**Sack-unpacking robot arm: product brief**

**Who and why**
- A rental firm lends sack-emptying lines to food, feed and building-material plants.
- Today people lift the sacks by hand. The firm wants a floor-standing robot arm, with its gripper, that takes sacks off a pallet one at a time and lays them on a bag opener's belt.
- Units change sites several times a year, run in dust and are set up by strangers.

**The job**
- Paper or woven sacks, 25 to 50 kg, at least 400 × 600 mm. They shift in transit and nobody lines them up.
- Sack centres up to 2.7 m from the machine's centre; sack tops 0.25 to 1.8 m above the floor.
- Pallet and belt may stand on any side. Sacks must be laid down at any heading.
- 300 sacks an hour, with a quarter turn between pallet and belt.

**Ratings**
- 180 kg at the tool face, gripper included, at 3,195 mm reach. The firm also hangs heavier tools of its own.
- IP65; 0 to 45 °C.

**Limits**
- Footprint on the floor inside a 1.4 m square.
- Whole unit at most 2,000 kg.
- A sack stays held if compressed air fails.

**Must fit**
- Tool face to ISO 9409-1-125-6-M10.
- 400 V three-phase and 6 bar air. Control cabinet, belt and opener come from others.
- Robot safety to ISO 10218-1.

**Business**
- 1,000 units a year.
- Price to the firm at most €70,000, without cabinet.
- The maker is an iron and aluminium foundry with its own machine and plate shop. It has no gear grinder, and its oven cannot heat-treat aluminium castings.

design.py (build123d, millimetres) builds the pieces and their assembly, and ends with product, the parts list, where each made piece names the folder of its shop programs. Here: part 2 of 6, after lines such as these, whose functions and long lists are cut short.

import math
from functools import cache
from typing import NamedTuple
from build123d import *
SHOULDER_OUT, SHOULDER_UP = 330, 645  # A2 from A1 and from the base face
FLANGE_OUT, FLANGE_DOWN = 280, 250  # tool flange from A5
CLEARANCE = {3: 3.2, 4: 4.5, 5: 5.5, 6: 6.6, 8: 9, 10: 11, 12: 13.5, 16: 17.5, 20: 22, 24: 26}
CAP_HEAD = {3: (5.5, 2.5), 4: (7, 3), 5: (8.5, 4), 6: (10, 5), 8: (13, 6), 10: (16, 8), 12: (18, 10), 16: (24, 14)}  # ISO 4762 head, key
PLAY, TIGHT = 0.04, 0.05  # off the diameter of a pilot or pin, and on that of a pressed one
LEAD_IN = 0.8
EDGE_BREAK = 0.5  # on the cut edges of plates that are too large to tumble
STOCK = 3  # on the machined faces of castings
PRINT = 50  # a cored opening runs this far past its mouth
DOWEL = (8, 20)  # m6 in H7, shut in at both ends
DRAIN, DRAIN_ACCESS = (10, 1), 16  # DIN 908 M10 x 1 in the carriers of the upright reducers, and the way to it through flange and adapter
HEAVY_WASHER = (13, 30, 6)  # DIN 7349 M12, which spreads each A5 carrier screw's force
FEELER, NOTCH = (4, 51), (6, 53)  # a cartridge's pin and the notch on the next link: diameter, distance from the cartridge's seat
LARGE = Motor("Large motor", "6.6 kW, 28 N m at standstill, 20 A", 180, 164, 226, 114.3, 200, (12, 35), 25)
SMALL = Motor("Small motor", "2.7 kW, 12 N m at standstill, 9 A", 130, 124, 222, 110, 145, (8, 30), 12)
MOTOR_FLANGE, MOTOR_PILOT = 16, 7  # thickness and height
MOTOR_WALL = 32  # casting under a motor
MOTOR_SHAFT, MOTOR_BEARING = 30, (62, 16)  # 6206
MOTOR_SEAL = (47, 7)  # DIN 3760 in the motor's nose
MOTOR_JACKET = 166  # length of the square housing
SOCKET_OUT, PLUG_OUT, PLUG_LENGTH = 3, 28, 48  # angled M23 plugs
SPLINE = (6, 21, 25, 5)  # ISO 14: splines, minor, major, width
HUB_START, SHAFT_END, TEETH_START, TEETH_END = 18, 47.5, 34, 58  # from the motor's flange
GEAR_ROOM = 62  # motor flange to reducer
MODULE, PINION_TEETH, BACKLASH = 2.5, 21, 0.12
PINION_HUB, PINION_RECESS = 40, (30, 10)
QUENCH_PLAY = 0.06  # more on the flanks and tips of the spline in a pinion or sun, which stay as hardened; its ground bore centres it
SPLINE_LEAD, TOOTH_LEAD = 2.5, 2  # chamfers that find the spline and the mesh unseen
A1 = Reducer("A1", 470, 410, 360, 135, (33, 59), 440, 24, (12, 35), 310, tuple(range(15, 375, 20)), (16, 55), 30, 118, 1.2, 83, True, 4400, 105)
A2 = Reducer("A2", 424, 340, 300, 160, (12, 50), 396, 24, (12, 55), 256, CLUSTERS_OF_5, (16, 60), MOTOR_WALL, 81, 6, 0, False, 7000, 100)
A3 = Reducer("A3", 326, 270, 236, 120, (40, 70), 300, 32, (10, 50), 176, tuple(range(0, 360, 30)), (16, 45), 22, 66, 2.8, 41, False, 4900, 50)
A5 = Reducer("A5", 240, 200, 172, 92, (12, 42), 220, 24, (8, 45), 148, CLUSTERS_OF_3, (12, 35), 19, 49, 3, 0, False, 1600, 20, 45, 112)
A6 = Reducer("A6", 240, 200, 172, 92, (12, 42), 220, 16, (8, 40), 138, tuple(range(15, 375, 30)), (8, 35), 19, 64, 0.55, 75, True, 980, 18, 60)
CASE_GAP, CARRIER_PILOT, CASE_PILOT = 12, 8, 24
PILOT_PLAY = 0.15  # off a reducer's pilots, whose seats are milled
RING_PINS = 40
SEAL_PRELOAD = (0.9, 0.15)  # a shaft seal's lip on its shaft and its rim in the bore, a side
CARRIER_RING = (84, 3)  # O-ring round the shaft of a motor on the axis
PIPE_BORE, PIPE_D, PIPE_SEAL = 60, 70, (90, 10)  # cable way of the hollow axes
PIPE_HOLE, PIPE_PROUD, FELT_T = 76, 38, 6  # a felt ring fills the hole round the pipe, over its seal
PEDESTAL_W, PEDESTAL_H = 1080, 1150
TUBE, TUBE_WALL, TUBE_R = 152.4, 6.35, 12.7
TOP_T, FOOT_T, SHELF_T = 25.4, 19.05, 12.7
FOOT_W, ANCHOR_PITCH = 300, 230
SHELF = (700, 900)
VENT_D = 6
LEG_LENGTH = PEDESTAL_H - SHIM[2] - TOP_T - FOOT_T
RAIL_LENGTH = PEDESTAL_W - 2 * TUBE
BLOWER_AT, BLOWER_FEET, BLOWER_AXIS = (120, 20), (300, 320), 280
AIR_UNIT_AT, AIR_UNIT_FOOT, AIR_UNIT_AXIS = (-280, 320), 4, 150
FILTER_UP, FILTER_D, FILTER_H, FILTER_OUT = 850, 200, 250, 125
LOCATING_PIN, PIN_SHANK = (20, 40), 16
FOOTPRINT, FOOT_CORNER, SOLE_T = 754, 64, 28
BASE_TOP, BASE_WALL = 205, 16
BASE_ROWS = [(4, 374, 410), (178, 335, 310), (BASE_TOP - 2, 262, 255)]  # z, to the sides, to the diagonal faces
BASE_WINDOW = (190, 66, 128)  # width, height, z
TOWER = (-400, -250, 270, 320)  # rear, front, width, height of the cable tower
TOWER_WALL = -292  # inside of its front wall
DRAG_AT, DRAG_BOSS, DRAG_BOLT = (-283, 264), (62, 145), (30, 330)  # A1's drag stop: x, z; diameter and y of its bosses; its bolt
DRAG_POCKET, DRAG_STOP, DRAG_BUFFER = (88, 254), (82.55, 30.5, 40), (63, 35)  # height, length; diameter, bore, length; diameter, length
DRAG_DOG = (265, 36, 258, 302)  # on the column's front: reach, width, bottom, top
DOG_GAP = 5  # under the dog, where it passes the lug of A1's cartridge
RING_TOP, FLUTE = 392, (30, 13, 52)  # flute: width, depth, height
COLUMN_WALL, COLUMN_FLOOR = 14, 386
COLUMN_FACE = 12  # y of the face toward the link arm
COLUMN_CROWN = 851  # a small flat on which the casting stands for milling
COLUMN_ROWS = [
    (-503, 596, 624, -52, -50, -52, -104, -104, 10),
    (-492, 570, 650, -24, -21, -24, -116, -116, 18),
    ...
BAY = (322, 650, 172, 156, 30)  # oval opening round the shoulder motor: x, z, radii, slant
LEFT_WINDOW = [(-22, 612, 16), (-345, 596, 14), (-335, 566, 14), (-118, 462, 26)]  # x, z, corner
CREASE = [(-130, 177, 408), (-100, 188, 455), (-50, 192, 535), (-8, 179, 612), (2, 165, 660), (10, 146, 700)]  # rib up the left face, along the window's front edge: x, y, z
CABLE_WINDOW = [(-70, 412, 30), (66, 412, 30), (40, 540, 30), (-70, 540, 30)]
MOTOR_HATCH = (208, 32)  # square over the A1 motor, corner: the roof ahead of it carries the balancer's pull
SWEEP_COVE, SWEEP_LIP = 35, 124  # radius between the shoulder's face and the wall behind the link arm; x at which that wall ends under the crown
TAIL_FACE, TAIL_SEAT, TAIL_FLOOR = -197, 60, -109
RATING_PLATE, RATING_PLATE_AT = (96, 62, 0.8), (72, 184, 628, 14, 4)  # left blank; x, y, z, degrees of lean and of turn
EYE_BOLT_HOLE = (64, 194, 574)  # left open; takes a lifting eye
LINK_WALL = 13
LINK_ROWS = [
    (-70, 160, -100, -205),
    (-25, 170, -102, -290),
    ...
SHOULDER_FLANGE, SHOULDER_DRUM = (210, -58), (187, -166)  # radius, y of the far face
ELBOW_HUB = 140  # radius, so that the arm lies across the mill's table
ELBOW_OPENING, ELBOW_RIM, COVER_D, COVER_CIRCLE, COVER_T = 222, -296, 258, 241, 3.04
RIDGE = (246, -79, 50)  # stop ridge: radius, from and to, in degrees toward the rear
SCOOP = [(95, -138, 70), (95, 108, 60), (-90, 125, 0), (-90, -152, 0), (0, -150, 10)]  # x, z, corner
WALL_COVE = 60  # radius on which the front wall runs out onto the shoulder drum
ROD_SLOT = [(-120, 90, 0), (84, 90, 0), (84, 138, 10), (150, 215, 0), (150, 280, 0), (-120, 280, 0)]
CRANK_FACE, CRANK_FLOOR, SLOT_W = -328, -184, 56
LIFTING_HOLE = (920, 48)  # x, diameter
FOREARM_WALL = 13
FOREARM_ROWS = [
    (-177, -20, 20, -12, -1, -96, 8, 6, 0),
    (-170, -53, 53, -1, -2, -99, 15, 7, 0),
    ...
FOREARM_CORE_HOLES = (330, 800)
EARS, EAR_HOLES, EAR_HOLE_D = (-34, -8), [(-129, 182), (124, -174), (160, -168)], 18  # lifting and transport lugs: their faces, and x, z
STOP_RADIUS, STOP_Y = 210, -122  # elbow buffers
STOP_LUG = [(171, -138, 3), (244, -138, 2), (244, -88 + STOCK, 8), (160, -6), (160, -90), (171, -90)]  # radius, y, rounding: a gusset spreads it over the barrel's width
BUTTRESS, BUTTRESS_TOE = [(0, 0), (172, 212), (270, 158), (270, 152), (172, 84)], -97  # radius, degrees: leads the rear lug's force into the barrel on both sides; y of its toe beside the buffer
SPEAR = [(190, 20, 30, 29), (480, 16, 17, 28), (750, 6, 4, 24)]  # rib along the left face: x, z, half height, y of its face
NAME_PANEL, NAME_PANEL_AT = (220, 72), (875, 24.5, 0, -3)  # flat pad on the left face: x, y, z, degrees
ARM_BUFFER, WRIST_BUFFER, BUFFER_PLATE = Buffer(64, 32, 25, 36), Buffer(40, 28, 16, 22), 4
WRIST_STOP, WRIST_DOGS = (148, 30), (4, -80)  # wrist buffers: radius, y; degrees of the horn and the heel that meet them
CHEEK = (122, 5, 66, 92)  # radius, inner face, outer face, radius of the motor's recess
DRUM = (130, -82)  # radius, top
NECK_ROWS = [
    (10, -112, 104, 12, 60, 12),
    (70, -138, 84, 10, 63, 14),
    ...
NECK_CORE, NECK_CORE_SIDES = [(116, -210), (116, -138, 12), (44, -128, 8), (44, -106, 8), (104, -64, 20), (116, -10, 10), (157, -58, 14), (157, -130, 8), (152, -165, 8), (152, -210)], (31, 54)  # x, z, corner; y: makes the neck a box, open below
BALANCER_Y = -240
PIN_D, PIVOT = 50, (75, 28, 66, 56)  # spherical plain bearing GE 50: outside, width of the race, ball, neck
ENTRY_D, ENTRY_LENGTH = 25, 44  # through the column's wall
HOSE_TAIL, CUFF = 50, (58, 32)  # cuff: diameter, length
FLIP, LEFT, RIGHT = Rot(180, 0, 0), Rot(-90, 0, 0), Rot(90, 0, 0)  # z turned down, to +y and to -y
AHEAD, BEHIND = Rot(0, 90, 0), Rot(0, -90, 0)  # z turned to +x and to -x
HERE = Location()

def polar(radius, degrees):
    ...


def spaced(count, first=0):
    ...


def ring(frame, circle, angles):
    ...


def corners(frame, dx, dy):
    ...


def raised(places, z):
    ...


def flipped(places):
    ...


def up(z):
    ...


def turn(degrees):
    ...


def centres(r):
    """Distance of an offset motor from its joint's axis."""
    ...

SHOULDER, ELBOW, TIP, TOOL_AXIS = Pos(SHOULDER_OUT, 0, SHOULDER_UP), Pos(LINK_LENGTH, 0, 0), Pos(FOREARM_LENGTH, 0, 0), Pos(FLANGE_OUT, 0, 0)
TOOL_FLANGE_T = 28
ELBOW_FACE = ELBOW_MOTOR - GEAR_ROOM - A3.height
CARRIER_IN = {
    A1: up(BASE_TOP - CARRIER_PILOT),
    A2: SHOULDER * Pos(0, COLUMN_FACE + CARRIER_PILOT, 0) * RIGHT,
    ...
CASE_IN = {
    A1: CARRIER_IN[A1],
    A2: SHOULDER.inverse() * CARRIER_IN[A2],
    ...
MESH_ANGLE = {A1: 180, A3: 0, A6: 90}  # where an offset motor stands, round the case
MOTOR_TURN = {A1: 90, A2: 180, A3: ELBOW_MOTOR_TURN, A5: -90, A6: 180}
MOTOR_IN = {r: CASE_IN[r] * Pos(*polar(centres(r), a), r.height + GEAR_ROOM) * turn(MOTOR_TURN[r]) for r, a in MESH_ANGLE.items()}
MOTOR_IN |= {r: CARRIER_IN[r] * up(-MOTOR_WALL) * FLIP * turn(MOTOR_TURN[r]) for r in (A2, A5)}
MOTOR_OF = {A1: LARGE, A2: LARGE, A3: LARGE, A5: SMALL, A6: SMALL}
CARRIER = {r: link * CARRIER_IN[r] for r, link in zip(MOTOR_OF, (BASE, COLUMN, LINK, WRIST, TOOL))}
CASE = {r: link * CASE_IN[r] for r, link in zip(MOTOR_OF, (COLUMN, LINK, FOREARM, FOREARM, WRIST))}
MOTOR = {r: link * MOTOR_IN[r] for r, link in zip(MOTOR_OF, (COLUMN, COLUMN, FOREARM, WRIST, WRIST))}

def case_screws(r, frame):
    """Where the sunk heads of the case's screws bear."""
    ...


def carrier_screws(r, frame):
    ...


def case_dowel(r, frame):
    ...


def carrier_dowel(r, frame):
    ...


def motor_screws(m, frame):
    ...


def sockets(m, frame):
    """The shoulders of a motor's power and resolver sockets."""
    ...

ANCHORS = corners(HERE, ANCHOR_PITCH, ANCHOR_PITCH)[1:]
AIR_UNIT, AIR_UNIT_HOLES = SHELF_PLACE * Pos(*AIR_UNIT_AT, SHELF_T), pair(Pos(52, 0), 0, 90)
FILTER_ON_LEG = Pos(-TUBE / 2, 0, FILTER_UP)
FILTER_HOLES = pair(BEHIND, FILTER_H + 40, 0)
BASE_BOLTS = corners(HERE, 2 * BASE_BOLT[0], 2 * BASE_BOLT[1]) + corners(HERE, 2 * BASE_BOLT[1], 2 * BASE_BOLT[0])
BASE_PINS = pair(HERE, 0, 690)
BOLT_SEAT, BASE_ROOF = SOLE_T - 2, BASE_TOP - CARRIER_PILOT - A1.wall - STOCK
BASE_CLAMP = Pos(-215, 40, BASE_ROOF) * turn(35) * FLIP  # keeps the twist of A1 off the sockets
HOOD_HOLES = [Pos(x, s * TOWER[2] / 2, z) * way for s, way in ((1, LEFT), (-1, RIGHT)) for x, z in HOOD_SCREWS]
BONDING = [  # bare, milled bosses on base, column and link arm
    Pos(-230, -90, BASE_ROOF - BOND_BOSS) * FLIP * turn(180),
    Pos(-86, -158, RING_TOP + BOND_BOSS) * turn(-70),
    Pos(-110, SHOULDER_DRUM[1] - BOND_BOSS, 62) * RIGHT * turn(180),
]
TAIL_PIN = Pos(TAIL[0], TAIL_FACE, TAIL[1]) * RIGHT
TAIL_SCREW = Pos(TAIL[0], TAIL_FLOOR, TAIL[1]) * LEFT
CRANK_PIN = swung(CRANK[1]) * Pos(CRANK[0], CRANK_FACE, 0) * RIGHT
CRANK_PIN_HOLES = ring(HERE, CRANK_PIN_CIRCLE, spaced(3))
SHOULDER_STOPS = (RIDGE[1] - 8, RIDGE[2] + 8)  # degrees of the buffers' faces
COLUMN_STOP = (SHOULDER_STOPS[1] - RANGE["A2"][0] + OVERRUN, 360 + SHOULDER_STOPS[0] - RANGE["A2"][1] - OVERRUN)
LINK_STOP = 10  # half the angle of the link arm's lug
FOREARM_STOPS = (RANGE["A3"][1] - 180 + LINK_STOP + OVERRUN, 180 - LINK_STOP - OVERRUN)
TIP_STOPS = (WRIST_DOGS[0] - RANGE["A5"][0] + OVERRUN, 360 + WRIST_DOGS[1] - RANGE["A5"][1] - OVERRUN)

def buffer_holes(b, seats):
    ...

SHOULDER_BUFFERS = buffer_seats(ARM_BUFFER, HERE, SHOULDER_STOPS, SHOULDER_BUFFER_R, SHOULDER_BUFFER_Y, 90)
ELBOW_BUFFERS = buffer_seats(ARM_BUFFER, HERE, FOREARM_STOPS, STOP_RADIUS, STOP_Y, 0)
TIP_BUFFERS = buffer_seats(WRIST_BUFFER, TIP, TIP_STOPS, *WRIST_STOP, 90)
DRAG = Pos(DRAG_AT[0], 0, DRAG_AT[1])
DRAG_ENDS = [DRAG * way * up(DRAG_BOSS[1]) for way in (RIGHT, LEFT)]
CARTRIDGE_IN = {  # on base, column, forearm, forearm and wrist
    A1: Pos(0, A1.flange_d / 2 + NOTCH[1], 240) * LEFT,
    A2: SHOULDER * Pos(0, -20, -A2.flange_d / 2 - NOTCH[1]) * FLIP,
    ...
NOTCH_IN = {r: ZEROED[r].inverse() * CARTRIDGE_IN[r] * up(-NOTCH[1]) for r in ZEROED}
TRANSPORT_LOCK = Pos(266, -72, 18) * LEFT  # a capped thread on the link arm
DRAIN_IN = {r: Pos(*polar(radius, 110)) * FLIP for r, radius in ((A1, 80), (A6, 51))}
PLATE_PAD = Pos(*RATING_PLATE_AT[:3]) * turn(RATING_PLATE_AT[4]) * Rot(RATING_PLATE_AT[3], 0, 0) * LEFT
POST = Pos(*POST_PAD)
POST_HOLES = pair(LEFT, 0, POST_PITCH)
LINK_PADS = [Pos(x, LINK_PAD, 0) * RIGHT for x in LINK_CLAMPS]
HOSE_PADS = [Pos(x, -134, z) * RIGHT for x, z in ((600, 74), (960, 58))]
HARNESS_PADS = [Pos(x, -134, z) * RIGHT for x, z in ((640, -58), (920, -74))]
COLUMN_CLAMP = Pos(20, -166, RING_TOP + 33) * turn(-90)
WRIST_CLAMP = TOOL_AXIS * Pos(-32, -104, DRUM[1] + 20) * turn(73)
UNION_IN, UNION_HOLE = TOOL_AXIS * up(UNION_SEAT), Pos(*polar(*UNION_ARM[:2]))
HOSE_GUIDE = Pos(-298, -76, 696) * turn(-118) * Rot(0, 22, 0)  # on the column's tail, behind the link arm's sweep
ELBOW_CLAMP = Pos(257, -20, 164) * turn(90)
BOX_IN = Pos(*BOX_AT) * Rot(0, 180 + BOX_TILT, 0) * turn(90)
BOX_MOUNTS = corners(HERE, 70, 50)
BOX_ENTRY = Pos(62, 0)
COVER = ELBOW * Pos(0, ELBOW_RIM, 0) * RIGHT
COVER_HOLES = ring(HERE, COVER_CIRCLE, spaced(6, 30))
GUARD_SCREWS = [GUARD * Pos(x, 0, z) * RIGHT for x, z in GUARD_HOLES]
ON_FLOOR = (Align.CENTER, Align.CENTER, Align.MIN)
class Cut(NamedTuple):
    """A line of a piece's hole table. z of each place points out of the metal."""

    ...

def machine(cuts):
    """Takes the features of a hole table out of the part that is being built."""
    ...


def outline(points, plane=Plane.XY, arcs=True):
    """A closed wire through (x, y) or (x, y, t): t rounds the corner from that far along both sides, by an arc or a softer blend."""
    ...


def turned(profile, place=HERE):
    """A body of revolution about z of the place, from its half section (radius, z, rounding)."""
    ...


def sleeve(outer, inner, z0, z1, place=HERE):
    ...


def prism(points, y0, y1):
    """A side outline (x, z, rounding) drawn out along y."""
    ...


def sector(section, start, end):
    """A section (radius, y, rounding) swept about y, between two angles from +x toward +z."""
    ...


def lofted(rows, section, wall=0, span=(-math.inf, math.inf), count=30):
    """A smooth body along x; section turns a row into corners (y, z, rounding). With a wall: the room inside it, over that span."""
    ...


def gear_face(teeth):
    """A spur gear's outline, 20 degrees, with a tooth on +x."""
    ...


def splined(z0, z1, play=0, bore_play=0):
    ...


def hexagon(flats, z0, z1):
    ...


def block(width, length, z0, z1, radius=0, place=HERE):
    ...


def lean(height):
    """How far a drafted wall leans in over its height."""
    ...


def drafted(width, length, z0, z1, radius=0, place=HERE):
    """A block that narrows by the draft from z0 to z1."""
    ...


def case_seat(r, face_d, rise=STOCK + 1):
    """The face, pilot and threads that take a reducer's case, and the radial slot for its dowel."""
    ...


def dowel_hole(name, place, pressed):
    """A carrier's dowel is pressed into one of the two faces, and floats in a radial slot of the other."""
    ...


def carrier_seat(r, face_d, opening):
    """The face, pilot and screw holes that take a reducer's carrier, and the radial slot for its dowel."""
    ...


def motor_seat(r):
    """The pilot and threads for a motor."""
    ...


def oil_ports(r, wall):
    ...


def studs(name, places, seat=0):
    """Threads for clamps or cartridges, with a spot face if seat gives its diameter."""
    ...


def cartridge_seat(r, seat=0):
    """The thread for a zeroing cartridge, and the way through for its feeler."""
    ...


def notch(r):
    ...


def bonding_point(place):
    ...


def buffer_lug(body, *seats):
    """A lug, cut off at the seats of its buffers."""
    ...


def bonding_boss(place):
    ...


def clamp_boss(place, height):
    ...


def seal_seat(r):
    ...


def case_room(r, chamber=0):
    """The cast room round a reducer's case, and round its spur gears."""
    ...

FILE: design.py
def carrier_room(r, opening):
    """The cast recess for a reducer's carrier, and the opening in its floor."""
    seat, far = r.carrier_d / 2 - STOCK, -MOTOR_WALL - 2 * STOCK
    return turned([(0, PRINT), (seat, PRINT), (seat, STOCK), (opening / 2, STOCK), (opening / 2, far), (0, far)], CARRIER_IN[r])


def motor_room(r):
    """The cast recess for a motor's pilot, and the opening for its shaft."""
    seat, floor = MOTOR_OF[r].pilot / 2 - STOCK, STOCK - MOTOR_PILOT - 1
    return turned([(0, 12), (seat, 12), (seat, floor), (33, floor), (33, -MOTOR_WALL - 2), (0, -MOTOR_WALL - 2)], MOTOR_IN[r])


# ================================================================ castings
def octagon(z, side, diagonal, rounding=14):
    """A level section of the base."""
    half = diagonal * math.sqrt(2) - side
    points = [(side, -half), (side, half), (half, side), (-half, side), (-side, half), (-side, -half), (-half, -side), (half, -side)]
    return outline([(*p, rounding) for p in points], Plane.XY.offset(z))


@cache
def base_body():
    rear, front, width, height = TOWER
    with BuildPart() as body:
        add(Solid.make_loft([octagon(*row) for row in BASE_ROWS], ruled=True))
        add(turned([(0, BASE_TOP - 10), (A1.flange_d / 2 + 5, BASE_TOP - 10), (A1.flange_d / 2 + 4, BASE_TOP + STOCK), (0, BASE_TOP + STOCK)]))
        add(Solid.make_loft([octagon(z, FOOTPRINT / 2 - lean(z), (FOOTPRINT - FOOT_CORNER) / math.sqrt(2) - lean(z)) for z in (-STOCK, SOLE_T)], ruled=True))
        add(prism([(rear, 20), (front, 20), (front, height, 14), (rear, height)], -width / 2, width / 2))  # cable tower
        add(sleeve(2 * (DRAG_DOG[0] + 6), 0, DRAG_DOG[2] - 6, height), mode=Mode.SUBTRACT)  # lets the column's dog down
        add([turned([(0, 0), (DRAG_BOSS[0] / 2, 0, 3), (DRAG_BOSS[0] / 2 + 1, -14), (0, -14)], end) for end in DRAG_ENDS])
        add(block(2 * DRAG_POCKET[0], DRAG_POCKET[0], -DRAG_POCKET[1] / 2, DRAG_POCKET[1] / 2, 24, DRAG * Pos(DRAG_POCKET[0] / 2, 0) * LEFT), mode=Mode.SUBTRACT)
        lug = (CARTRIDGE_IN[A1] * up(7 - NOTCH[1] / 2)).position
        add(drafted(34, NOTCH[1] - 4, -56, DRAG_DOG[2] - DOG_GAP - lug.Z, 4, Pos(lug)))  # lug for the cartridge
    return body.part


@cache
def base_room():
    rear, _, width, height = TOWER
    (_, side0, diagonal0), (_, side1, diagonal1) = BASE_ROWS[:2]
    with BuildPart() as room:
        rows = [(-PRINT, 322, 350), (SOLE_T, 322, 350), (SOLE_T + 14, side0 - 8 - BASE_WALL, diagonal0 - 24 - BASE_WALL), (BASE_ROOF, side1 - BASE_WALL, diagonal1 + 4 - BASE_WALL)]
        add(Solid.make_loft([octagon(*row) for row in rows], ruled=True))
        back, under = (middle - DRAG_POCKET[0] / 2 - BASE_WALL for middle in DRAG_AT)
        wall = [(TOWER_WALL, 50), (TOWER_WALL, under - 10, 6), (back, under + 14, 14), (back, height - 14, 10)]
        add(prism([(rear - PRINT, 50), *wall, (rear - PRINT, height - 14)], 14 - width / 2, width / 2 - 14))
        for angle in spaced(4, 45):
            add(block(BASE_WINDOW[1], BASE_WINDOW[0], 270, 385, 24, turn(angle) * up(BASE_WINDOW[2]) * AHEAD))
        add(carrier_room(A1, 240))
        add(bonding_boss(BONDING[0]), mode=Mode.SUBTRACT)
    return room.part


BASE_CUTS = [
    Cut("pad", "sole", [FLIP], FOOTPRINT + 8, STOCK + 1, 480),
    Cut("ream", "locating pins", flipped(BASE_PINS), LOCATING_PIN[0], 17),
    Cut("face", "A1 carrier screw seats", carrier_screws(A1, CARRIER_IN[A1]), 30, STOCK + 1),
    *carrier_seat(A1, A1.flange_d + 16, 240),
    Cut("face", "base bolt seats", raised(BASE_BOLTS, BOLT_SEAT), 48, STOCK),
    Cut("drill", "base bolts", raised(BASE_BOLTS, BOLT_SEAT), CLEARANCE[24], BOLT_SEAT),
    Cut("tap", "hood screws", HOOD_HOLES, 6, 17),
    *bonding_point(BONDING[0]),
    Cut("drill", "drag stop bolt", DRAG_ENDS, DRAG_STOP[1], DRAG_BOSS[1] - DRAG_POCKET[1] / 2),
    *studs("harness clamp", [BASE_CLAMP]),
    *cartridge_seat(A1),
    Cut("pad", "A1 cartridge seat", [Pos(CARTRIDGE_IN[A1].position) * Pos(0, 40, -14)], 80, 32),
]


def make_base():
    with BuildPart() as base:
        add(base_body())
        add(base_room(), mode=Mode.SUBTRACT)
        machine(BASE_CUTS)
    return base.part


def column_section(bottom, top, low, middle, high, right_low, right_high, corner, wall):
    bottom, top, corner = bottom + 1.2 * wall, top - 1.2 * wall, corner - wall / 2
    crown = 0.03 * (top - bottom)
    return [
        (right_low + wall, bottom, 0.5 * corner),
        (low - wall, bottom + crown, 1.3 * corner),
        (middle - wall, bottom + 0.55 * (top - bottom), 999),
        (high - wall, top - crown, 0.7 * corner),
        (right_high + wall, top, 0.5 * corner),
    ]


@cache
def column_body():
    ring_r, foot = A1.flange_d / 2, BASE_TOP - CARRIER_PILOT + A1.flange[1] - STOCK
    face, sweep = COLUMN_FACE - STOCK, RIDGE[0] + 8
    with BuildPart() as body:
        add(lofted(COLUMN_ROWS, column_section))
        split(bisect_by=Plane.XY.offset(COLUMN_CROWN), keep=Keep.BOTTOM)
        add(turned([(0, face), (sweep, face, SWEEP_COVE), (sweep, -72), (sweep + 90, -162), (0, -162)], SHOULDER * LEFT), mode=Mode.SUBTRACT)  # the link arm's sweep
        add(block(200, 200, SHOULDER_UP, COLUMN_CROWN, SWEEP_COVE, Pos(SWEEP_LIP + 100, face - 100)), mode=Mode.SUBTRACT)  # blunts the wall's end
        add(turned([(0, foot), (ring_r, foot), (ring_r, RING_TOP, 46), (0, RING_TOP)]))
        flutes = [block(2 * FLUTE[1], FLUTE[0], foot, foot + FLUTE[2], 8, turn(a) * Pos(ring_r, 0)) for a in spaced(A1.case_count)[1:]]
        add(flutes, mode=Mode.SUBTRACT)
        add(SHOULDER * sector([(217, 44), (217, -97, 3), (sweep + 6, -97, 8), (sweep + 6, 16, 6), (228, 44)], *COLUMN_STOP))
        add(block(60, *DRAG_DOG[1:], 2, Pos(DRAG_DOG[0] - 30, 0)))
        add([clamp_boss(CARTRIDGE_IN[A2], 12), clamp_boss(COLUMN_CLAMP, 38), clamp_boss(HOSE_GUIDE, 38), bonding_boss(BONDING[1])])
        add(turned([(0, STOCK), (62, STOCK), (72, -100), (0, -100)], TAIL_PIN))  # balancer boss
        add(block(46, 66, -26, STOCK, 10, POST * LEFT))  # pad for the hose post
        add(block(130, 76, -40, 0, 12, BOX_IN * Pos(18, 0)))  # pad for the converter box
        add(Solid.make_loft([outline([(x - 14, y - 12), (x, y + 7, 7), (x + 28, y - 4)], Plane.XY.offset(z), arcs=False) for x, y, z in CREASE]))
        add(drafted(RATING_PLATE[0] + 6, RATING_PLATE[1] + 6, -12, 0, 5, PLATE_PAD))
    return body.part


@cache
def column_room():
    bay_floor = COLUMN_FACE + CARRIER_PILOT + MOTOR_WALL + STOCK
    with BuildPart() as room:
        add(lofted(COLUMN_ROWS, column_section, COLUMN_WALL, (-445, 520)))
        add(sleeve(88, 0, -200, 200, TAIL_SCREW), mode=Mode.SUBTRACT)
        add(turned([(0, bay_floor), (165, bay_floor), (190, 26), (RIDGE[0] + 24, 26, 14), (RIDGE[0] + 24, -66), (RIDGE[0] + 120, -162), (0, -162)], SHOULDER * LEFT), mode=Mode.SUBTRACT)
        add(block(1200, 600, 300, COLUMN_FLOOR), mode=Mode.SUBTRACT)
        add(block(LARGE.flange, LARGE.flange, -20, STOCK, 16, MOTOR_IN[A1]), mode=Mode.SUBTRACT)  # motor pad
        with BuildSketch(Plane.XZ.offset(-250)):
            with Locations(BAY[:2]):
                Ellipse(*BAY[2:])
        extrude(amount=250 - bay_floor - 1)
        add(prism(LEFT_WINDOW, 40, 250))
        add(prism(CABLE_WINDOW, -146, -40))
        add(block(MOTOR_HATCH[0], MOTOR_HATCH[0], 620, 800, MOTOR_HATCH[1], Pos(-centres(A1), 0)))
        add([case_room(A1, 370), motor_room(A1), sleeve(PIPE_HOLE, 0, 340, 420)])
        add([carrier_room(A2, 70), motor_room(A2)])
    return room.part


def tail_rooms():
    """The cored wells for the balancer pin and for its screw."""
    return [sleeve(PIN_D - 2 * STOCK, 0, STOCK - TAIL_SEAT, PRINT, TAIL_PIN), turned([(0, STOCK), (22, STOCK, 4), (25, 190), (0, 190)], TAIL_SCREW)]


COLUMN_CUTS = [
    *case_seat(A1, A1.flange_d + 10),
    *seal_seat(A1),
    *carrier_seat(A2, A2.flange_d + 6, 70),
    Cut("face", "balancer boss", [TAIL_PIN], 132, STOCK + 1),
    Cut("seat", "balancer pin", [TAIL_PIN], PIN_D, TAIL_SEAT),
    Cut("face", "A2 motor face", [MOTOR_IN[A2]], 286, STOCK + 2, LARGE.pilot - 2 * STOCK),
    *motor_seat(A2),
    Cut("face", "balancer screw seat", [TAIL_SCREW], 30, STOCK + 1),
    Cut("drill", "balancer screw", [TAIL_SCREW], CLEARANCE[16], TAIL_FLOOR - TAIL_FACE - TAIL_SEAT + 1),
    Cut("pad", "hose post pad", [POST * LEFT], 70, STOCK + 1),
    Cut("tap", "hose post screws", [POST * p for p in POST_HOLES], 10, 16),
    Cut("tap", "lifting eye", [Pos(*EYE_BOLT_HOLE) * LEFT], 12, COLUMN_WALL + 8),
    Cut("pad", "A1 motor pad", [MOTOR_IN[A1]], LARGE.flange + 4, STOCK + 1, 70),
    *motor_seat(A1),
    *oil_ports(A1, 26),
    *bonding_point(BONDING[1]),
    *studs("harness clamp", [COLUMN_CLAMP]),
    *studs("hose guide", [HOSE_GUIDE]),
    *cartridge_seat(A2),
    Cut("tap", "converter box screws", [BOX_IN * p for p in BOX_MOUNTS], 6, 13),
    Cut("drill", "converter cables", [BOX_IN * BOX_ENTRY], ENTRY_D, ENTRY_LENGTH),
]


def make_column():
    with BuildPart() as column:
        add(column_body())
        add([column_room(), *tail_rooms()], mode=Mode.SUBTRACT)
        machine(COLUMN_CUTS)
    return column.part


def make_rating_plate():
    with BuildPart() as plate:
        with BuildSketch():
            RectangleRounded(*RATING_PLATE[:2], 3)
        extrude(amount=RATING_PLATE[2])
    return plate.part


def link_section(half, inner, outer, wall):
    half, inner, outer = half - wall, inner - wall, outer + wall
    side = [(inner - 0.15 * half, half, 14 - wall / 2), ((inner + outer) / 2, 1.03 * half, 999), (outer + 0.14 * half, 0.92 * half, 40 - wall)]
    return [(inner + 0.035 * half, 0, 999), *side, (outer - 0.035 * half, 0, 999), *[(y, -z, t) for y, z, t in side[::-1]]]


LINK_FACE = COLUMN_FACE + CARRIER_PILOT - A2.flange[1]
ELBOW_FLOOR = ELBOW_FACE - A3.wall


@cache
def link_body():
    (flange_r, flange_y), (drum_r, drum_y), face = SHOULDER_FLANGE, SHOULDER_DRUM, LINK_FACE + STOCK
    hub_face, rim = ELBOW_FACE + CARRIER_PILOT + STOCK, ELBOW_RIM - STOCK
    with BuildPart() as body:
        add(lofted(LINK_ROWS, link_section, count=36))
        add(prism(SCOOP, -420, drum_y), mode=Mode.SUBTRACT)
        add(block(200, 300, -flange_r, 0, WALL_COVE, Pos(-100, drum_y - 150)), mode=Mode.SUBTRACT)  # end of the front wall
        add(turned([(0, face), (flange_r, face), (flange_r, flange_y, 4), (drum_r, flange_y, 4), (drum_r, drum_y, 18), (0, drum_y)], LEFT))
        add(sector([(200, face), (RIDGE[0], face), (RIDGE[0], -66, 6), (180, -66), (180, -50)], *RIDGE[1:]))  # stop ridge
        for seat, start in zip(SHOULDER_BUFFERS, (SHOULDER_STOPS[0], SHOULDER_STOPS[1] - 20)):
            add(buffer_lug(sector([(204, face - 1), (RIDGE[0] + 2, face - 1), (RIDGE[0] + 2, -98, 2), (176, -98), (176, -54)], start, start + 20), seat))
        add(prism([(180, -20), (290, -8, 22), (290, 44, 22), (176, 56)], -96, -72 + STOCK))  # lug for the transport lock
        add(turned([(0, STOCK), (48, STOCK), (48, -186, 20), (0, -186)], CRANK_PIN))  # balancer boss
        add(sleeve(COVER_D + 12, 0, -420, rim, ELBOW * LEFT), mode=Mode.SUBTRACT)
        add(turned([(0, hub_face), (ELBOW_HUB, hub_face), (ELBOW_HUB, -158, 3), (COVER_D / 2 + 1, -166), (COVER_D / 2 + 1, rim), (0, rim)], ELBOW * LEFT))
        add(ELBOW * sector([(170, -165), (175, -106, 3), (245, -106, 3), (258, -165)], 180 - LINK_STOP, 180 + LINK_STOP))  # elbow stop
        add([turned([(0, 0), (9, 0), (12, -36), (0, -36)], NOTCH_IN[A3]), bonding_boss(BONDING[2])])
        add([turned([(0, STOCK), (16, STOCK), (24, -20), (0, -20)], pad) for pad in LINK_PADS])
    return body.part


@cache
def link_room():
    drum_r, drum_y = SHOULDER_DRUM
    with BuildPart() as room:
        add(lofted(LINK_ROWS, link_section, LINK_WALL, (20, 1340), 36))
        add(sleeve(2 * drum_r, 0, drum_y, 0, LEFT), mode=Mode.SUBTRACT)
        add(sleeve(2 * ELBOW_HUB, 0, ELBOW_FLOOR - STOCK, 0, ELBOW * LEFT), mode=Mode.SUBTRACT)
        add(sleeve(COVER_D + 40, 0, -420, ELBOW_RIM + 20, ELBOW * LEFT), mode=Mode.SUBTRACT)
        add(prism([(-50, 100), (124, 100, 30), (176, 200), (-50, 200)], -420, 0), mode=Mode.SUBTRACT)  # root of the balancer fork
        add(sleeve(ELBOW_OPENING, 0, -380, ELBOW_FLOOR - STOCK, ELBOW * LEFT))
        add(carrier_room(A3, 110))
        add(sleeve(LIFTING_HOLE[1], 0, -200, -110, Pos(LIFTING_HOLE[0], 0, 0) * LEFT))
    return room.part


def rod_slot():
    outer, inner = BALANCER_Y - SLOT_W / 2, BALANCER_Y + SLOT_W / 2
    with BuildPart() as slot:
        add(prism(ROD_SLOT, outer, inner + 16))
        add(sleeve(88, 0, CRANK_FACE, CRANK_FACE - inner, CRANK_PIN), mode=Mode.SUBTRACT)
        add(sleeve(PIN_D - 2 * STOCK, 0, CRANK_FACE - CRANK_FLOOR + STOCK, PRINT, CRANK_PIN))
    return slot.part


LINK_CUTS = [
    *case_seat(A2, 2 * RIDGE[0] + 10),
    *carrier_seat(A3, 2 * ELBOW_HUB + 8, 110),
    *studs("transport lock", [TRANSPORT_LOCK], 38),
    notch(A3),
    Cut("face", "elbow cover seat", [COVER], COVER_D + 6, STOCK + 1, ELBOW_OPENING),
    Cut("face", "A3 carrier screw seats", carrier_screws(A3, CARRIER_IN[A3]), 28, STOCK + 1),
    Cut("tap", "elbow cover screws", [COVER * p for p in COVER_HOLES], 6, 12),
    Cut("face", "balancer boss", [CRANK_PIN], 100, 14),
    Cut("seat", "balancer pin", [CRANK_PIN], PIN_D, CRANK_FLOOR - CRANK_FACE),
    Cut("tap", "balancer pin screws", [CRANK_PIN * p for p in CRANK_PIN_HOLES], 8, 18),
    *oil_ports(A2, 21),
    *studs("hose clamps", LINK_PADS, 38),
    Cut("tap", "cable guard screws", GUARD_SCREWS, 8, 14),
    *bonding_point(BONDING[2]),
    Cut("tap", "buffers", buffer_holes(ARM_BUFFER, SHOULDER_BUFFERS), 6, 10),
]


def make_link_arm():
    with BuildPart() as link:
        add(link_body())
        for room in (link_room(), case_room(A2), rod_slot()):
            add(room, mode=Mode.SUBTRACT)
        machine(LINK_CUTS)
    return link.part


def forearm_section(bottom, top, left, crease, right, left_corner, right_corner, rise, wall):
    bottom, top, left, right = bottom + wall, top - wall, left - wall, right + wall
    near, far = left_corner - wall / 2, right_corner - wall / 4
    return [(right, bottom + rise, far), (left, bottom, near), (left - crease, (bottom + top) / 2, 5), (left, top, near), (right, top, far)]


NAME_PAD = Pos(*NAME_PANEL_AT[:3]) * turn(NAME_PANEL_AT[3]) * LEFT
FLANGE_RECESSES = ((A3, A3.flange_d + 10), (A5, A5.flange_d + 24))

@cache
def forearm_body():
    spear = [outline([(8, z - half - 8), (y, z - half, 2), (y, z + half, 2), (8, z + half + 8)], Plane.YZ.offset(x)) for x, z, half, y in SPEAR]
    with BuildPart() as body:
        add(lofted(FOREARM_ROWS, forearm_section, count=48))
        add(block(LARGE.flange + 12, LARGE.flange + 12, -30, STOCK, 30, MOTOR_IN[A3]))  # motor pad
        add(prism([(-150, 60), (-158, 170, 30), (-130, 216, 18), (-84, 166, 20), (-30, 150)], *EARS))  # lifting lug
        add(prism([(70, -130), (116, -204, 24), (160, -196, 20), (230, -104)], *EARS))  # transport lug
        add(buffer_lug(sector(STOP_LUG, FOREARM_STOPS[0], FOREARM_STOPS[0] + 38), ELBOW_BUFFERS[0]))
        buttress = sector(STOP_LUG, 122, 206) & prism([polar(*p) for p in BUTTRESS], -150, 0)
        add(buttress - block(300, 2 * (BUTTRESS_TOE - STOP_Y), 0, 200, 0, ELBOW_BUFFERS[1]))
        add(turned([(0, STOCK), (22, STOCK, 3), (25, 80), (0, 80)], CARTRIDGE_IN[A3]), mode=Mode.SUBTRACT)  # well for the cartridge
        add(Solid.make_loft(spear))
        add(drafted(*NAME_PANEL, -10, 0, 6, NAME_PAD))
        add(buffer_lug(TIP * sector([(133, -12), (133, 51, 2), (170, 51, 6), (174, -12)], *TIP_STOPS), *TIP_BUFFERS))
        add([clamp_boss(CARTRIDGE_IN[A5], 10), clamp_boss(ELBOW_CLAMP, 26)])
        add([turned([(0, STOCK), (15, STOCK), (22, -34), (0, -34)], pad) for pad in HOSE_PADS + HARNESS_PADS])
        for r, d in FLANGE_RECESSES:
            add(sleeve(d, 0, -PRINT, r.flange[1] - STOCK, CASE_IN[r]), mode=Mode.SUBTRACT)
    return body.part


@cache
def forearm_rooms():
    with BuildPart() as beam:
        add(lofted(FOREARM_ROWS, forearm_section, FOREARM_WALL, (60, 1190), 48))
        for r, recess in FLANGE_RECESSES:  # walls round the reducers
            wide, rim, z = recess / 2 + FOREARM_WALL, r.flange_d / 2, r.flange[1] + FOREARM_WALL
            add(turned([(0, -PRINT), (wide, -PRINT), (wide, z), (rim, z + 20), (rim, 250), (0, 250)], CASE_IN[r]), mode=Mode.SUBTRACT)
        add([block(110, 70, 60, 190, 34, Pos(x, 0, 10) * RIGHT) for x in FOREARM_CORE_HOLES])
    with BuildPart() as elbow:
        add([case_room(A3, 262), motor_room(A3)])
    return [beam.part, elbow.part, case_room(A5)]


FOREARM_CUTS = [
    *case_seat(A3, A3.flange_d + 4),
    *studs("clamps", HOSE_PADS + HARNESS_PADS, 36),
    *oil_ports(A5, 31),
    *case_seat(A5, A5.flange_d + 18),
    Cut("face", "A3 motor pad", [MOTOR_IN[A3]], 256, STOCK + 1, LARGE.pilot - 2 * STOCK),
    *motor_seat(A3),
    *oil_ports(A3, 11),
    *cartridge_seat(A3, 38),
    *cartridge_seat(A5),
    *studs("lead clamp", [ELBOW_CLAMP]),
    Cut("drill", "lifting and transport lugs", [Pos(x, EARS[1], z) * LEFT for x, z in EAR_HOLES], EAR_HOLE_D, EARS[1] - EARS[0]),
    Cut("tap", "buffers", buffer_holes(ARM_BUFFER, ELBOW_BUFFERS) + buffer_holes(WRIST_BUFFER, TIP_BUFFERS), 6, 10),
]


def make_forearm():
    with BuildPart() as forearm:
        add(forearm_body())
        add(forearm_rooms(), mode=Mode.SUBTRACT)
        machine(FOREARM_CUTS)
    return forearm.part


def neck_section(bottom, top, right, left, corner, wall):
    return [(right, bottom, corner), (left, bottom, corner), (left, top, corner), (right, top, corner)]


@cache
def wrist_body():
    radius, inner, outer, recess = CHEEK
    foot, floor = TOOL_FLANGE_T - FLANGE_DOWN + A6.flange[1] - STOCK, inner + CARRIER_PILOT + MOTOR_WALL + STOCK
    pod = [(STOCK, 0, 138, 26), (-34, 0, 136, 34), (-72, 14, 112, 44), (-104, 40, 72, 32)]  # under the A6 motor: z, inward, width, corner
    with BuildPart() as body:
        add(lofted(NECK_ROWS, neck_section, count=14))
        add(turned([(0, inner - STOCK), (radius, inner - STOCK), (radius, outer, 16), (0, outer)], LEFT))
        add(turned([(0, foot), (DRUM[0], foot), (DRUM[0], DRUM[1], 5), (0, DRUM[1])], TOOL_AXIS))
        rims = [outline([(x + i * w / 2, j * w / 2, t) for i, j in ((1, 1), (-1, 1), (-1, -1), (1, -1))], Plane.XY.offset(z)) for z, x, w, t in pod]
        add(MOTOR_IN[A6] * turn(90) * Solid.make_loft(rims))
        add(prism([polar(100, WRIST_DOGS[1]), (*polar(166, WRIST_DOGS[1]), 3), (110, -164, 10), (110, -100)], 9, 53))  # heel
        add(sector([(116, 9), (164, 9, 3), (164, 53, 3), (116, 53)], WRIST_DOGS[0] - 26, WRIST_DOGS[0]))  # horn
        add([block(40, 26, 10 - NOTCH[1], 0, 10, CARTRIDGE_IN[A6] * Pos(7, 0)), clamp_boss(WRIST_CLAMP, 24)])
        add(turned([(0, STOCK), (10, STOCK), (12, -38), (0, -38)], UNION_IN * UNION_HOLE))
        add(turned([(0, floor), (recess, floor), (recess + 6, outer + 30), (0, outer + 30)], LEFT), mode=Mode.SUBTRACT)
    return body.part


@cache
def wrist_rooms():
    with BuildPart() as drum:
        add([case_room(A6, 202), motor_room(A6), sleeve(PIPE_HOLE, 0, -120, -40, TOOL_AXIS)])
        add(turned([(0, -MOTOR_WALL), (36, -MOTOR_WALL), (36, -GEAR_ROOM - 4, 6), (0, -GEAR_ROOM - 4)], MOTOR_IN[A6]))  # round the pinion
    with BuildPart() as cheek:
        add([carrier_room(A5, 70), motor_room(A5)])
    with BuildPart() as neck:
        add(prism(NECK_CORE, *NECK_CORE_SIDES))
        fillet(neck.edges().filter_by(Plane.XZ).filter_by_position(Axis.Z, NECK_CORE[0][1] + 1, 0), 5)
    return [drum.part, cheek.part, neck.part]


WRIST_CUTS = [
    *case_seat(A6, 2 * DRUM[0] + 10),
    *seal_seat(A6),
    *carrier_seat(A5, 2 * CHEEK[0] + 6, 70),
    Cut("face", "A5 motor face", [MOTOR_IN[A5]], 2 * CHEEK[3] - 4, STOCK + 1, SMALL.pilot - 2 * STOCK),
    Cut("bore", "A5 carrier screw heads", raised(carrier_screws(A5, CARRIER_IN[A5]), MOTOR_WALL - A5.wall), HEAVY_WASHER[1] + 1, MOTOR_WALL - A5.wall + HEAVY_WASHER[2]),
    *motor_seat(A5),
    notch(A5),
    Cut("pad", "A6 motor pad", [MOTOR_IN[A6]], SMALL.flange + 14, STOCK + 1, 70),
    *motor_seat(A6),
    *oil_ports(A6, 17),
    *cartridge_seat(A6),
    *studs("harness clamp", [WRIST_CLAMP]),
    Cut("face", "rotary union seat", [UNION_IN * UNION_HOLE], 26, STOCK + 1),
    Cut("tap", "rotary union screw", [UNION_IN * UNION_HOLE], 8, 19),
]


def make_wrist_housing():
    with BuildPart() as wrist:
        add(wrist_body())
        add(wrist_rooms(), mode=Mode.SUBTRACT)
        machine(WRIST_CUTS)
    return wrist.part


# ================================================================ servo motors (bought)
STATOR, COIL_END = (27, 131), 7
BEARING_SEATS = (2, 140)
BRAKE, RESOLVER = (158, 192), (196, 214)


def stator_d(m):
    return m.body - 10


def rotor_d(m):
    """Ten poles in twelve tooth coils: the standstill torque asks 16 kPa of the large motor's air gap, and 13 of the small one's."""
    return round(2 * stator_d(m) / 3)


def brake_d(m):
    return m.body - 36


@cache
def make_motor_housing(m):
    half, groove = m.flange / 2, CAP_HEAD[m.screw[0]][0] / 2 + 3
    with BuildPart() as housing:
        add(block(m.body, m.body, 0, MOTOR_JACKET))
        for angle in spaced(4):  # ways for the key, down the corners
            corner = m.circle / math.sqrt(8) - groove + half / 2
            add(block(half, half, 0, MOTOR_JACKET, groove, turn(angle) * Pos(corner, corner)), mode=Mode.SUBTRACT)
        add(block(m.flange, m.flange, 0, MOTOR_FLANGE, 18))
        seat = m.pilot / 2 - PLAY / 2
        add(turned([(0, 0), (seat, 0), (seat, -1.6), (seat - 2.4, -1.6), (seat - 2.4, -5.4), (seat, -5.4), (seat, -6.5), (seat - 0.5, -MOTOR_PILOT), (0, -MOTOR_PILOT)]))
        with BuildSketch(Plane.XY.offset(MOTOR_JACKET)):  # brake and resolver cover
            Rectangle(m.body - 6, m.body - 6)
            Rectangle(*[min(m.circle - 2 * groove, m.body)] * 2, rotation=45, mode=Mode.INTERSECT)
        extrude(amount=m.length - MOTOR_JACKET)
        chamfer(housing.edges().group_by(Axis.Z)[-1], 4)
        add(turned([(0, m.length), (19, m.length), (17, m.length + 14, 3), (0, m.length + 14)]))  # cap over the rescue shaft
        for socket in sockets(m, HERE):
            add([block(32, 32, -12, 0, 4, socket), sleeve(23, 0, 0, 12, socket)])
        (front, rear), (d, width), bore = BEARING_SEATS, MOTOR_BEARING, MOTOR_SHAFT / 2 + 0.5
        nose = [(MOTOR_SEAL[0] / 2, -MOTOR_PILOT, MOTOR_SEAL[1] - MOTOR_PILOT), (bore, MOTOR_SEAL[1] - MOTOR_PILOT, front)]
        steps = [*nose, (d / 2, front, front + width), (stator_d(m) / 2, front + width, rear), (d / 2, rear, rear + width), (24, rear + width, BRAKE[0]), (brake_d(m) / 2, BRAKE[0], m.length - 4)]
        add(turned([(0, -MOTOR_PILOT), *[(r, z) for r, *ends in steps for z in ends], (0, m.length - 4)]), mode=Mode.SUBTRACT)
        machine([Cut("drill", "screws", motor_screws(m, HERE), CLEARANCE[m.screw[0]], MOTOR_FLANGE)])
    return housing.part


@cache
def make_motor_stator(m):
    outer, inner = stator_d(m), rotor_d(m) + 2
    with BuildPart() as stator:
        add(sleeve(outer, inner, *STATOR))
        add([block((outer - inner) / 2 - 8, 0.24 * inner, STATOR[0] - COIL_END, STATOR[1] + COIL_END, 4, turn(a) * Pos((outer + inner) / 4, 0)) for a in spaced(12)])  # coils
    return stator.part


SHAFT_CUTS = [Cut("tap", "end screw", [up(-SHAFT_END) * FLIP], 8, 20)]


@cache
def make_motor_rotor(m):
    shaft, core, (front, rear) = (MOTOR_SHAFT - PLAY) / 2, rotor_d(m) / 2, BEARING_SEATS
    steps = [(shaft, -HUB_START, front + MOTOR_BEARING[1] + 0.1), (19, front + MOTOR_BEARING[1] + 0.1, STATOR[0]), (core, *STATOR), (19, STATOR[1], rear - 0.1), (shaft, rear - 0.1, RESOLVER[1] + 3)]
    with BuildPart() as rotor:
        add(turned([(0, -HUB_START), *[(r, z) for r, *ends in steps for z in ends], (0, RESOLVER[1] + 3)]))
        add(splined(-SHAFT_END, -HUB_START, PLAY, PLAY))
        add(turned([(SPLINE[1] / 2 - 0.5, 0), (SPLINE[2] / 2 + 1, 0), (SPLINE[2] / 2 + 1, SPLINE_LEAD)], up(-SHAFT_END)), mode=Mode.SUBTRACT)
        machine(SHAFT_CUTS)
    return rotor.part


@cache
def make_motor_bearing():
    outer, width = MOTOR_BEARING
    with BuildPart() as bearing:
        add(sleeve(outer, MOTOR_SHAFT, 0, width))
        add([sleeve(outer - 9, MOTOR_SHAFT + 10, z, z + 1) for z in (0, width - 1)], mode=Mode.SUBTRACT)  # shields
    return bearing.part


@cache
def make_motor_brake(m):
    with BuildPart() as brake:
        add(sleeve(brake_d(m), MOTOR_SHAFT + 1, *BRAKE))
        add([sleeve(brake_d(m), brake_d(m) - 16, BRAKE[0] + z, BRAKE[0] + z + 2) for z in (20, 28)], mode=Mode.SUBTRACT)  # magnet, armature, lining
    return brake.part


@cache
def make_motor_resolver(m):
    with BuildPart() as resolver:
        add([sleeve(58, MOTOR_SHAFT + 1, *RESOLVER), sleeve(brake_d(m), 50, RESOLVER[0], RESOLVER[0] + 3)])
    return resolver.part


@cache
def make_motor_plug():
    with BuildPart() as plug:
        add(turned([(11.5, 0), (14, 0), (14, 15), (12.5, 15), (12.5, PLUG_OUT + 14, 2), (0, PLUG_OUT + 14), (0, 14), (11.5, 14)]))
        add(turned([(0, 0), (11, 0), (11, PLUG_LENGTH - 8), (8, PLUG_LENGTH), (0, PLUG_LENGTH)], up(PLUG_OUT) * AHEAD))
    return plug.part


@cache
def make_o_ring(seat):
    """A 3 mm cord in a groove 2.4 deep."""
    with BuildPart() as o_ring:
        Torus(seat / 2 - 0.9, 1.5)
    return o_ring.part


def spline_mouth(place):
    return turned([(0, 0), (SPLINE[1] / 2 + SPLINE_LEAD, 0), (SPLINE[1] / 2 - 1, -SPLINE_LEAD - 1), (0, -SPLINE_LEAD - 1)], place)


@cache
def make_pinion():
    length, tip = TEETH_END - HUB_START, MODULE * (PINION_TEETH / 2 + 1)
    with BuildPart() as pinion:
        extrude(gear_face(PINION_TEETH), TEETH_END - TEETH_START, dir=(0, 0, 1))
        Cylinder(PINION_HUB / 2, length, align=ON_FLOOR)
        chamfer(pinion.edges().group_by(Axis.Z)[-1], LEAD_IN)
        Cylinder(PINION_RECESS[0] / 2, PINION_RECESS[1], align=ON_FLOOR, mode=Mode.SUBTRACT)
        add(splined(0, length, -QUENCH_PLAY, 0), mode=Mode.SUBTRACT)
        add([spline_mouth(up(length)), turned([(tip - TOOTH_LEAD, 0), (tip + 1, 0), (tip + 1, TOOTH_LEAD + 1)])], mode=Mode.SUBTRACT)
    return pinion.part


# ================================================================ cycloidal reducers (bought)
class Train(NamedTuple):
    """Sizes inside a reducer, in proportion to its carrier."""

    radius: float  # of the carrier
    ball: float
    races: tuple
    discs: tuple  # undersides
    disc_t: float
    plate: tuple  # the carrier's end plate
    gears: tuple
    wheel: tuple
    throw: float
    pin: float  # radius of the ring pins
    window: float  # diameter of the discs' holes
    journal: float
    sun: float  # pitch diameter
    bore: float  # of the discs


@cache
def train(r):
    radius, ball = r.carrier_d / 2, round(r.height / 9)
    low, plate = ball + 24, (r.height - ball - 22, r.height - 14)
    disc_t = (plate[0] - low - 3) / 2
    sun, window = 2 * r.crank_radius / (1 + r.first_stage), round(0.3 * radius)
    bore = PIPE_D + 7 if r.hollow else 46
    races, discs = (low - 2 - ball / 2, sum(plate) / 2), (low + 1, low + 2 + disc_t)
    gears, wheel = (plate[1] + 0.2, r.height - 1), (r.height + GEAR_ROOM - TEETH_END, r.height + GEAR_ROOM - TEETH_START - 2)
    return Train(radius, ball, races, discs, disc_t, plate, gears, wheel, round(0.015 * radius, 1), round(0.034 * radius, 1), window, round(0.7 * window), sun, bore)


def case_cuts(r):
    heads, (d, _) = case_screws(r, HERE), r.case_screw
    return [
        Cut("face", "screw heads", heads, CAP_HEAD[d][0] + 1.5, d + 1),
        Cut("drill", "screws", heads, CLEARANCE[d], r.flange[1] - r.flange[0] - d - 1),
        Cut("ream", "dowel", [case_dowel(r, HERE)], DOWEL[0], DOWEL[1] / 2),
        *([notch(r)] if r in (A1, A2) else []),
    ]


def drain_cuts(r):
    """The port that the reducer's maker puts in the floor of the carrier."""
    return [Cut("tap", "drain", [DRAIN_IN[r]], DRAIN[0], 10, pitch=DRAIN[1]), Cut("drill", "drain way", [DRAIN_IN[r]], 6, train(r).discs[0] - 1)]


@cache
def make_reducer_case(r):
    t, body, flange, (z0, z1) = train(r), (r.body_d - PILOT_PLAY) / 2, r.flange_d / 2, r.flange
    bore = t.radius + 2
    neck = [(body, CASE_GAP), (body, z0)] if z0 > CASE_GAP else []
    groove = [(body, z1 + 6), (body - 2.4, z1 + 6), (body - 2.4, z1 + 10), (body, z1 + 10)]
    with BuildPart() as case:
        outside = [*neck, (flange - 1, z0), (flange, z0 + 1), (flange, z1 - 1), (flange - 1, z1), (body, z1), *groove, (body, r.height - 2), (body - 2, r.height)]
        add(turned([(bore + 7, CASE_GAP), *outside, (bore, r.height), (bore, CASE_GAP + 7), (bore + 7, CASE_GAP + 7)]))
        add([sleeve(2 * t.pin, 0, t.discs[0], t.discs[1] + t.disc_t, p) for p in ring(HERE, 2 * bore, spaced(RING_PINS))])
        with Locations(*[up(z) for z in t.races]):
            Torus(t.radius + 1, t.ball / 2 + 0.05, mode=Mode.SUBTRACT)
        machine(case_cuts(r))
    return case.part


def carrier_cuts(r):
    d, length = r.carrier_screw
    return [
        Cut("tap", "screws", raised(carrier_screws(r, HERE), -r.wall), d, length - r.wall + 3),
        dowel_hole("dowel", carrier_dowel(r, HERE) * FLIP, pressed=r is not A6),  # A6's wheel covers its carrier's back, and leaves no room for an anvil
        *(drain_cuts(r) if r.hollow else []),
    ]


@cache
def make_reducer_carrier(r):
    t = train(r)
    with BuildPart() as carrier:
        Cylinder(t.radius - PILOT_PLAY / 2, t.discs[0] - 1, align=ON_FLOOR)
        chamfer(carrier.edges().group_by(Axis.Z)[0], LEAD_IN)
        posts = [sleeve(t.window - 2 * t.throw - 1, 0, 1, t.plate[1], p) for p in ring(HERE, 2 * r.crank_radius, spaced(3, 60))]
        add([*posts, sleeve(r.carrier_d - PLAY, 0, *t.plate)])
        with Locations(*[up(z) for z in t.races]):
            Torus(t.radius + 1, t.ball / 2, mode=Mode.SUBTRACT)
        add([sleeve(t.journal, 0, t.discs[0] - 7, r.height, p) for p in ring(HERE, 2 * r.crank_radius, spaced(3))], mode=Mode.SUBTRACT)
        if r.hollow:
            top = r.height + GEAR_ROOM - MOTOR_WALL + PIPE_SEAL[1] + PIPE_PROUD
            add(turned([(0, 0), (PIPE_D / 2, 0), (PIPE_D / 2, top - 3), (PIPE_D / 2 - 1, top), (0, top)]))
            add(sleeve(PIPE_D + 5, 0, 0.2, 2, up(t.wheel[1])))  # circlip
            add(turned([(0, -1), (PIPE_D / 2, -1), (PIPE_D / 2, 0), (PIPE_BORE / 2, 0, 3.5), (PIPE_BORE / 2, top, 3.5), (PIPE_D / 2, top), (PIPE_D / 2, top + 1), (0, top + 1)]), mode=Mode.SUBTRACT)  # both mouths rounded
        else:
            add(sleeve(round(t.sun), 0, t.discs[0] - 7, r.height), mode=Mode.SUBTRACT)
        if not r.wheel:
            add(sleeve(PINION_HUB + 0.1, 0, 0, t.discs[0] - 7), mode=Mode.SUBTRACT)
            add(sleeve(CARRIER_RING[0] + 7, CARRIER_RING[0] - 1, 0, 2.4), mode=Mode.SUBTRACT)
        machine(carrier_cuts(r) + [notch(r)] * (r is A6))
    return carrier.part


@cache
def make_main_bearing(r):
    """One row of balls in its cage; the races are ground into case and carrier."""
    t = train(r)
    with BuildPart() as row:
        add(sleeve(r.carrier_d + 3, r.carrier_d + 1, -t.ball / 2 - 1, t.ball / 2 + 1))
        add([turn(a) * Pos(t.radius + 1, 0) * AHEAD * Solid.make_sphere(t.ball / 2 - 0.02) for a in spaced(24, 7.5)])
    return row.part


@cache
def make_crankshaft(r):
    """Two eccentrics and a planet gear, whose teeth are left off"""
    t = train(r)
    with BuildPart() as crank:
        add(sleeve(t.journal - PLAY, 0, t.discs[0] - 6.8, t.gears[1]))
        add([sleeve(t.window - PLAY, 0, z - 0.8 * (s > 0), z + t.disc_t + 0.8 * (s < 0), Pos(s * t.throw, 0)) for s, z in zip((1, -1), t.discs)])
        add(sleeve(t.sun * r.first_stage - 2, 0, *t.gears))
    return crank.part


@cache
def make_cycloid_disc(r):
    t, points = train(r), []
    for angle in spaced(6 * (RING_PINS - 1)):
        pin, throw = Vector(polar(t.radius + 2, angle)), Vector(polar(t.throw, RING_PINS * angle))
        points.append(pin - throw - (pin - throw * RING_PINS).normalized() * (t.pin + 0.3))
    with BuildPart() as disc:
        with BuildSketch():
            add(Face(Wire([Edge.make_spline(points, periodic=True)])))
            Circle(t.bore / 2, mode=Mode.SUBTRACT)
            with PolarLocations(r.crank_radius, 6):
                Circle(t.window / 2, mode=Mode.SUBTRACT)
        extrude(amount=t.disc_t)
    return disc.part


@cache
def make_input_gear(r):
    """The sun, with the wheel for an offset motor or the splined socket for one on the axis."""
    t = train(r)
    wheel, top = t.wheel
    with BuildPart() as gear:
        if r.wheel:
            extrude(up(wheel) * gear_face(r.wheel), top - wheel, dir=(0, 0, 1))
        if r.hollow:
            add(sleeve(t.sun, 0, t.gears[0], wheel))
            add(sleeve(PIPE_D + PLAY, 0, 0, 2 * r.height), mode=Mode.SUBTRACT)
        else:
            add(sleeve(round(t.sun) - PLAY, 0, t.discs[0] - (6.8 if r.wheel else 8), wheel if r.wheel else t.gears[1]))
            add(sleeve(round(t.sun) + 4, 0, t.discs[0] - 0.8, t.plate[0] - 0.2))  # shoulder
        if not r.wheel:
            add(sleeve(PINION_HUB, 0, HUB_START - MOTOR_WALL, t.discs[0] - 7.2))
            add(splined(-MOTOR_WALL, SHAFT_END - MOTOR_WALL + 1, -QUENCH_PLAY), mode=Mode.SUBTRACT)
            add(spline_mouth(up(HUB_START - MOTOR_WALL) * FLIP), mode=Mode.SUBTRACT)
    return gear.part


@cache
def make_lip_seal(shaft, outer, width):
    a, lip, b = shaft / 2, shaft / 2 - SEAL_PRELOAD[0], outer / 2 + SEAL_PRELOAD[1]
    with BuildPart() as seal:
        add(turned([(a + 1, 0), (b, 0), (b, width), (b - 2, width), (b - 2, 2), (a + 3, 2), (a + 2.5, width - 1), (lip, width - 1), (lip, width - 2)]))
    return seal.part


def make_output_seal(r):
    return make_lip_seal(r.carrier_d, r.carrier_d + 18, 7)


def twist(r):
    """How far the case stands turned on the carrier."""
    x = Plane(CARRIER[r].inverse() * CASE[r]).x_dir
    return math.degrees(math.atan2(x.Y, x.X))


def crankshafts(r):
    return [p * turn(RING_PINS * twist(r)) for p in ring(CARRIER[r], 2 * r.crank_radius, spaced(3))]


def eccentrics(r):
    t = train(r)
    return [crankshafts(r)[0] * Pos(s * t.throw, 0, z) for s, z in zip((1, -1), t.discs)]


def cycloid_discs(r):
    t = train(r)
    return [CARRIER[r] * Pos(*polar(t.throw, RING_PINS * twist(r) + a), z) * turn(a) for a, z in zip((0, 180), t.discs)]


# A tooth of each pinion points at its wheel, which has a gap there.
ROTOR = {r: MOTOR[r] * turn(MESH_ANGLE[r] + 180 - MOTOR_TURN[r] if r.wheel else 0) for r in MOTOR}
INPUT_GEAR = {r: CASE[r] * turn(MESH_ANGLE[r] + 180 / r.wheel) if r.wheel else MOTOR[r] * up(-MOTOR_WALL) * FLIP for r in MOTOR}


# ================================================================ pedestal
LEG_CUTS = [Cut("tap", "filter screws, and vents", [FILTER_ON_LEG * p for p in FILTER_HOLES], 6, TUBE_WALL + 3)]
RAIL_CUTS = [Cut("drill", "vent", [up(-TUBE / 2) * FLIP], VENT_D, TUBE_WALL + 1)]
TOP_CUTS = [Cut("tap", "base bolts", raised(BASE_BOLTS, TOP_T), 24, TOP_T + 7), Cut("ream", "locating pins", raised(BASE_PINS, TOP_T), PIN_SHANK, TOP_T + 1)]
ANCHOR_CUTS = [Cut("drill", "anchors", raised(ANCHORS, FOOT_T), CLEARANCE[20], FOOT_T)]
SHELF_CUTS = [
    Cut("tap", "blower screws", corners(Pos(*BLOWER_AT, SHELF_T), *BLOWER_FEET), 10, SHELF_T + 4),
    Cut("tap", "air unit screws", [Pos(*AIR_UNIT_AT, SHELF_T) * p for p in AIR_UNIT_HOLES], 6, SHELF_T + 4),
]


def tube(plane, length, width, height, wall, radius):
    with BuildPart() as section:
        with BuildSketch(plane):
            RectangleRounded(width, height, radius)
            RectangleRounded(width - 2 * wall, height - 2 * wall, radius - wall, mode=Mode.SUBTRACT)
        extrude(amount=length)
    return section.part


@cache
def make_leg():
    with BuildPart() as leg:
        add(tube(Plane.XY, LEG_LENGTH, TUBE, TUBE, TUBE_WALL, TUBE_R))
        machine(LEG_CUTS)
    return leg.part


@cache
def make_rail():
    with BuildPart() as rail:
        add(tube(Plane.YZ.offset(-RAIL_LENGTH / 2), RAIL_LENGTH, TUBE, TUBE, TUBE_WALL, TUBE_R))
        machine(RAIL_CUTS)
    return rail.part


def make_top_plate():
    with BuildPart() as plate:
        with BuildSketch():
            RectangleRounded(PEDESTAL_W, PEDESTAL_W, TUBE_R)
        extrude(amount=TOP_T)
        chamfer(plate.edges().filter_by(Plane.XY), EDGE_BREAK)
        machine(TOP_CUTS)
    return plate.part


@cache
def make_foot_plate():
    with BuildPart() as plate:
        with BuildSketch():
            RectangleRounded(FOOT_W, FOOT_W, 12)
        extrude(amount=FOOT_T)
        chamfer(plate.edges().filter_by(Plane.XY), EDGE_BREAK)
        machine(ANCHOR_CUTS)
    return plate.part


def make_shelf():
    with BuildPart() as shelf:
        with BuildSketch():
            RectangleRounded(*SHELF, 12)
        extrude(amount=SHELF_T)
        chamfer(shelf.edges().filter_by(Plane.XY), EDGE_BREAK)
        machine(SHELF_CUTS)
    return shelf.part


BLOWER_INLET, BLOWER_GLAND = Pos(-190, 95, 62) * BEHIND, Pos(-115, 120, BLOWER_AXIS + 180) * LEFT
FILTER_PORTS = (Pos(-FILTER_OUT, 0, -FILTER_H / 2 - 40) * FLIP, Pos(-FILTER_OUT, -FILTER_D / 2 - 40, -20) * RIGHT)


def make_blower_casing():
    with BuildPart() as casing:
        add(block(BLOWER_FEET[0] + 40, BLOWER_FEET[1] + 40, 0, 8, 16))
        add(turned([(0, 0), (235, 0, 50), (235, 125, 50), (130, 125, 10), (115, 105), (0, 105)], up(BLOWER_AXIS) * AHEAD))
        add(block(70, 270, 8, 130, 14, Pos(45, 0)))
        for port in (BLOWER_INLET, Pos(0, -2 * BLOWER_INLET.position.Y) * BLOWER_INLET):  # silencers
            add(turned([(21, 0), (HOSE_TAIL / 2, 0), (HOSE_TAIL / 2, -70), (46, -70, 8), (46, -210), (21, -210)], port))
        machine([Cut("drill", "feet", corners(up(8), *BLOWER_FEET), 12, 8)])
    return casing.part


def make_blower_motor():
    axis = up(BLOWER_AXIS) * BEHIND
    with BuildPart() as motor:
        add(turned([(0, 0), (116, 0), (116, 320), (134, 320), (134, 440, 32), (0, 440)], axis))
        add([block(36, 4, 12, 320, 0, axis * turn(a) * Pos(119, 0)) for a in spaced(24, 7.5)])  # fins
        add([sleeve(d + 16, d, 436, 440, axis) for d in (40, 84, 128, 172)], mode=Mode.SUBTRACT)  # fan grille
        add([block(180, 190, 70, 245, 14, Pos(-115, 0, BLOWER_AXIS)), BLOWER_GLAND * hexagon(30, -30, 0)])  # terminal box
    return motor.part
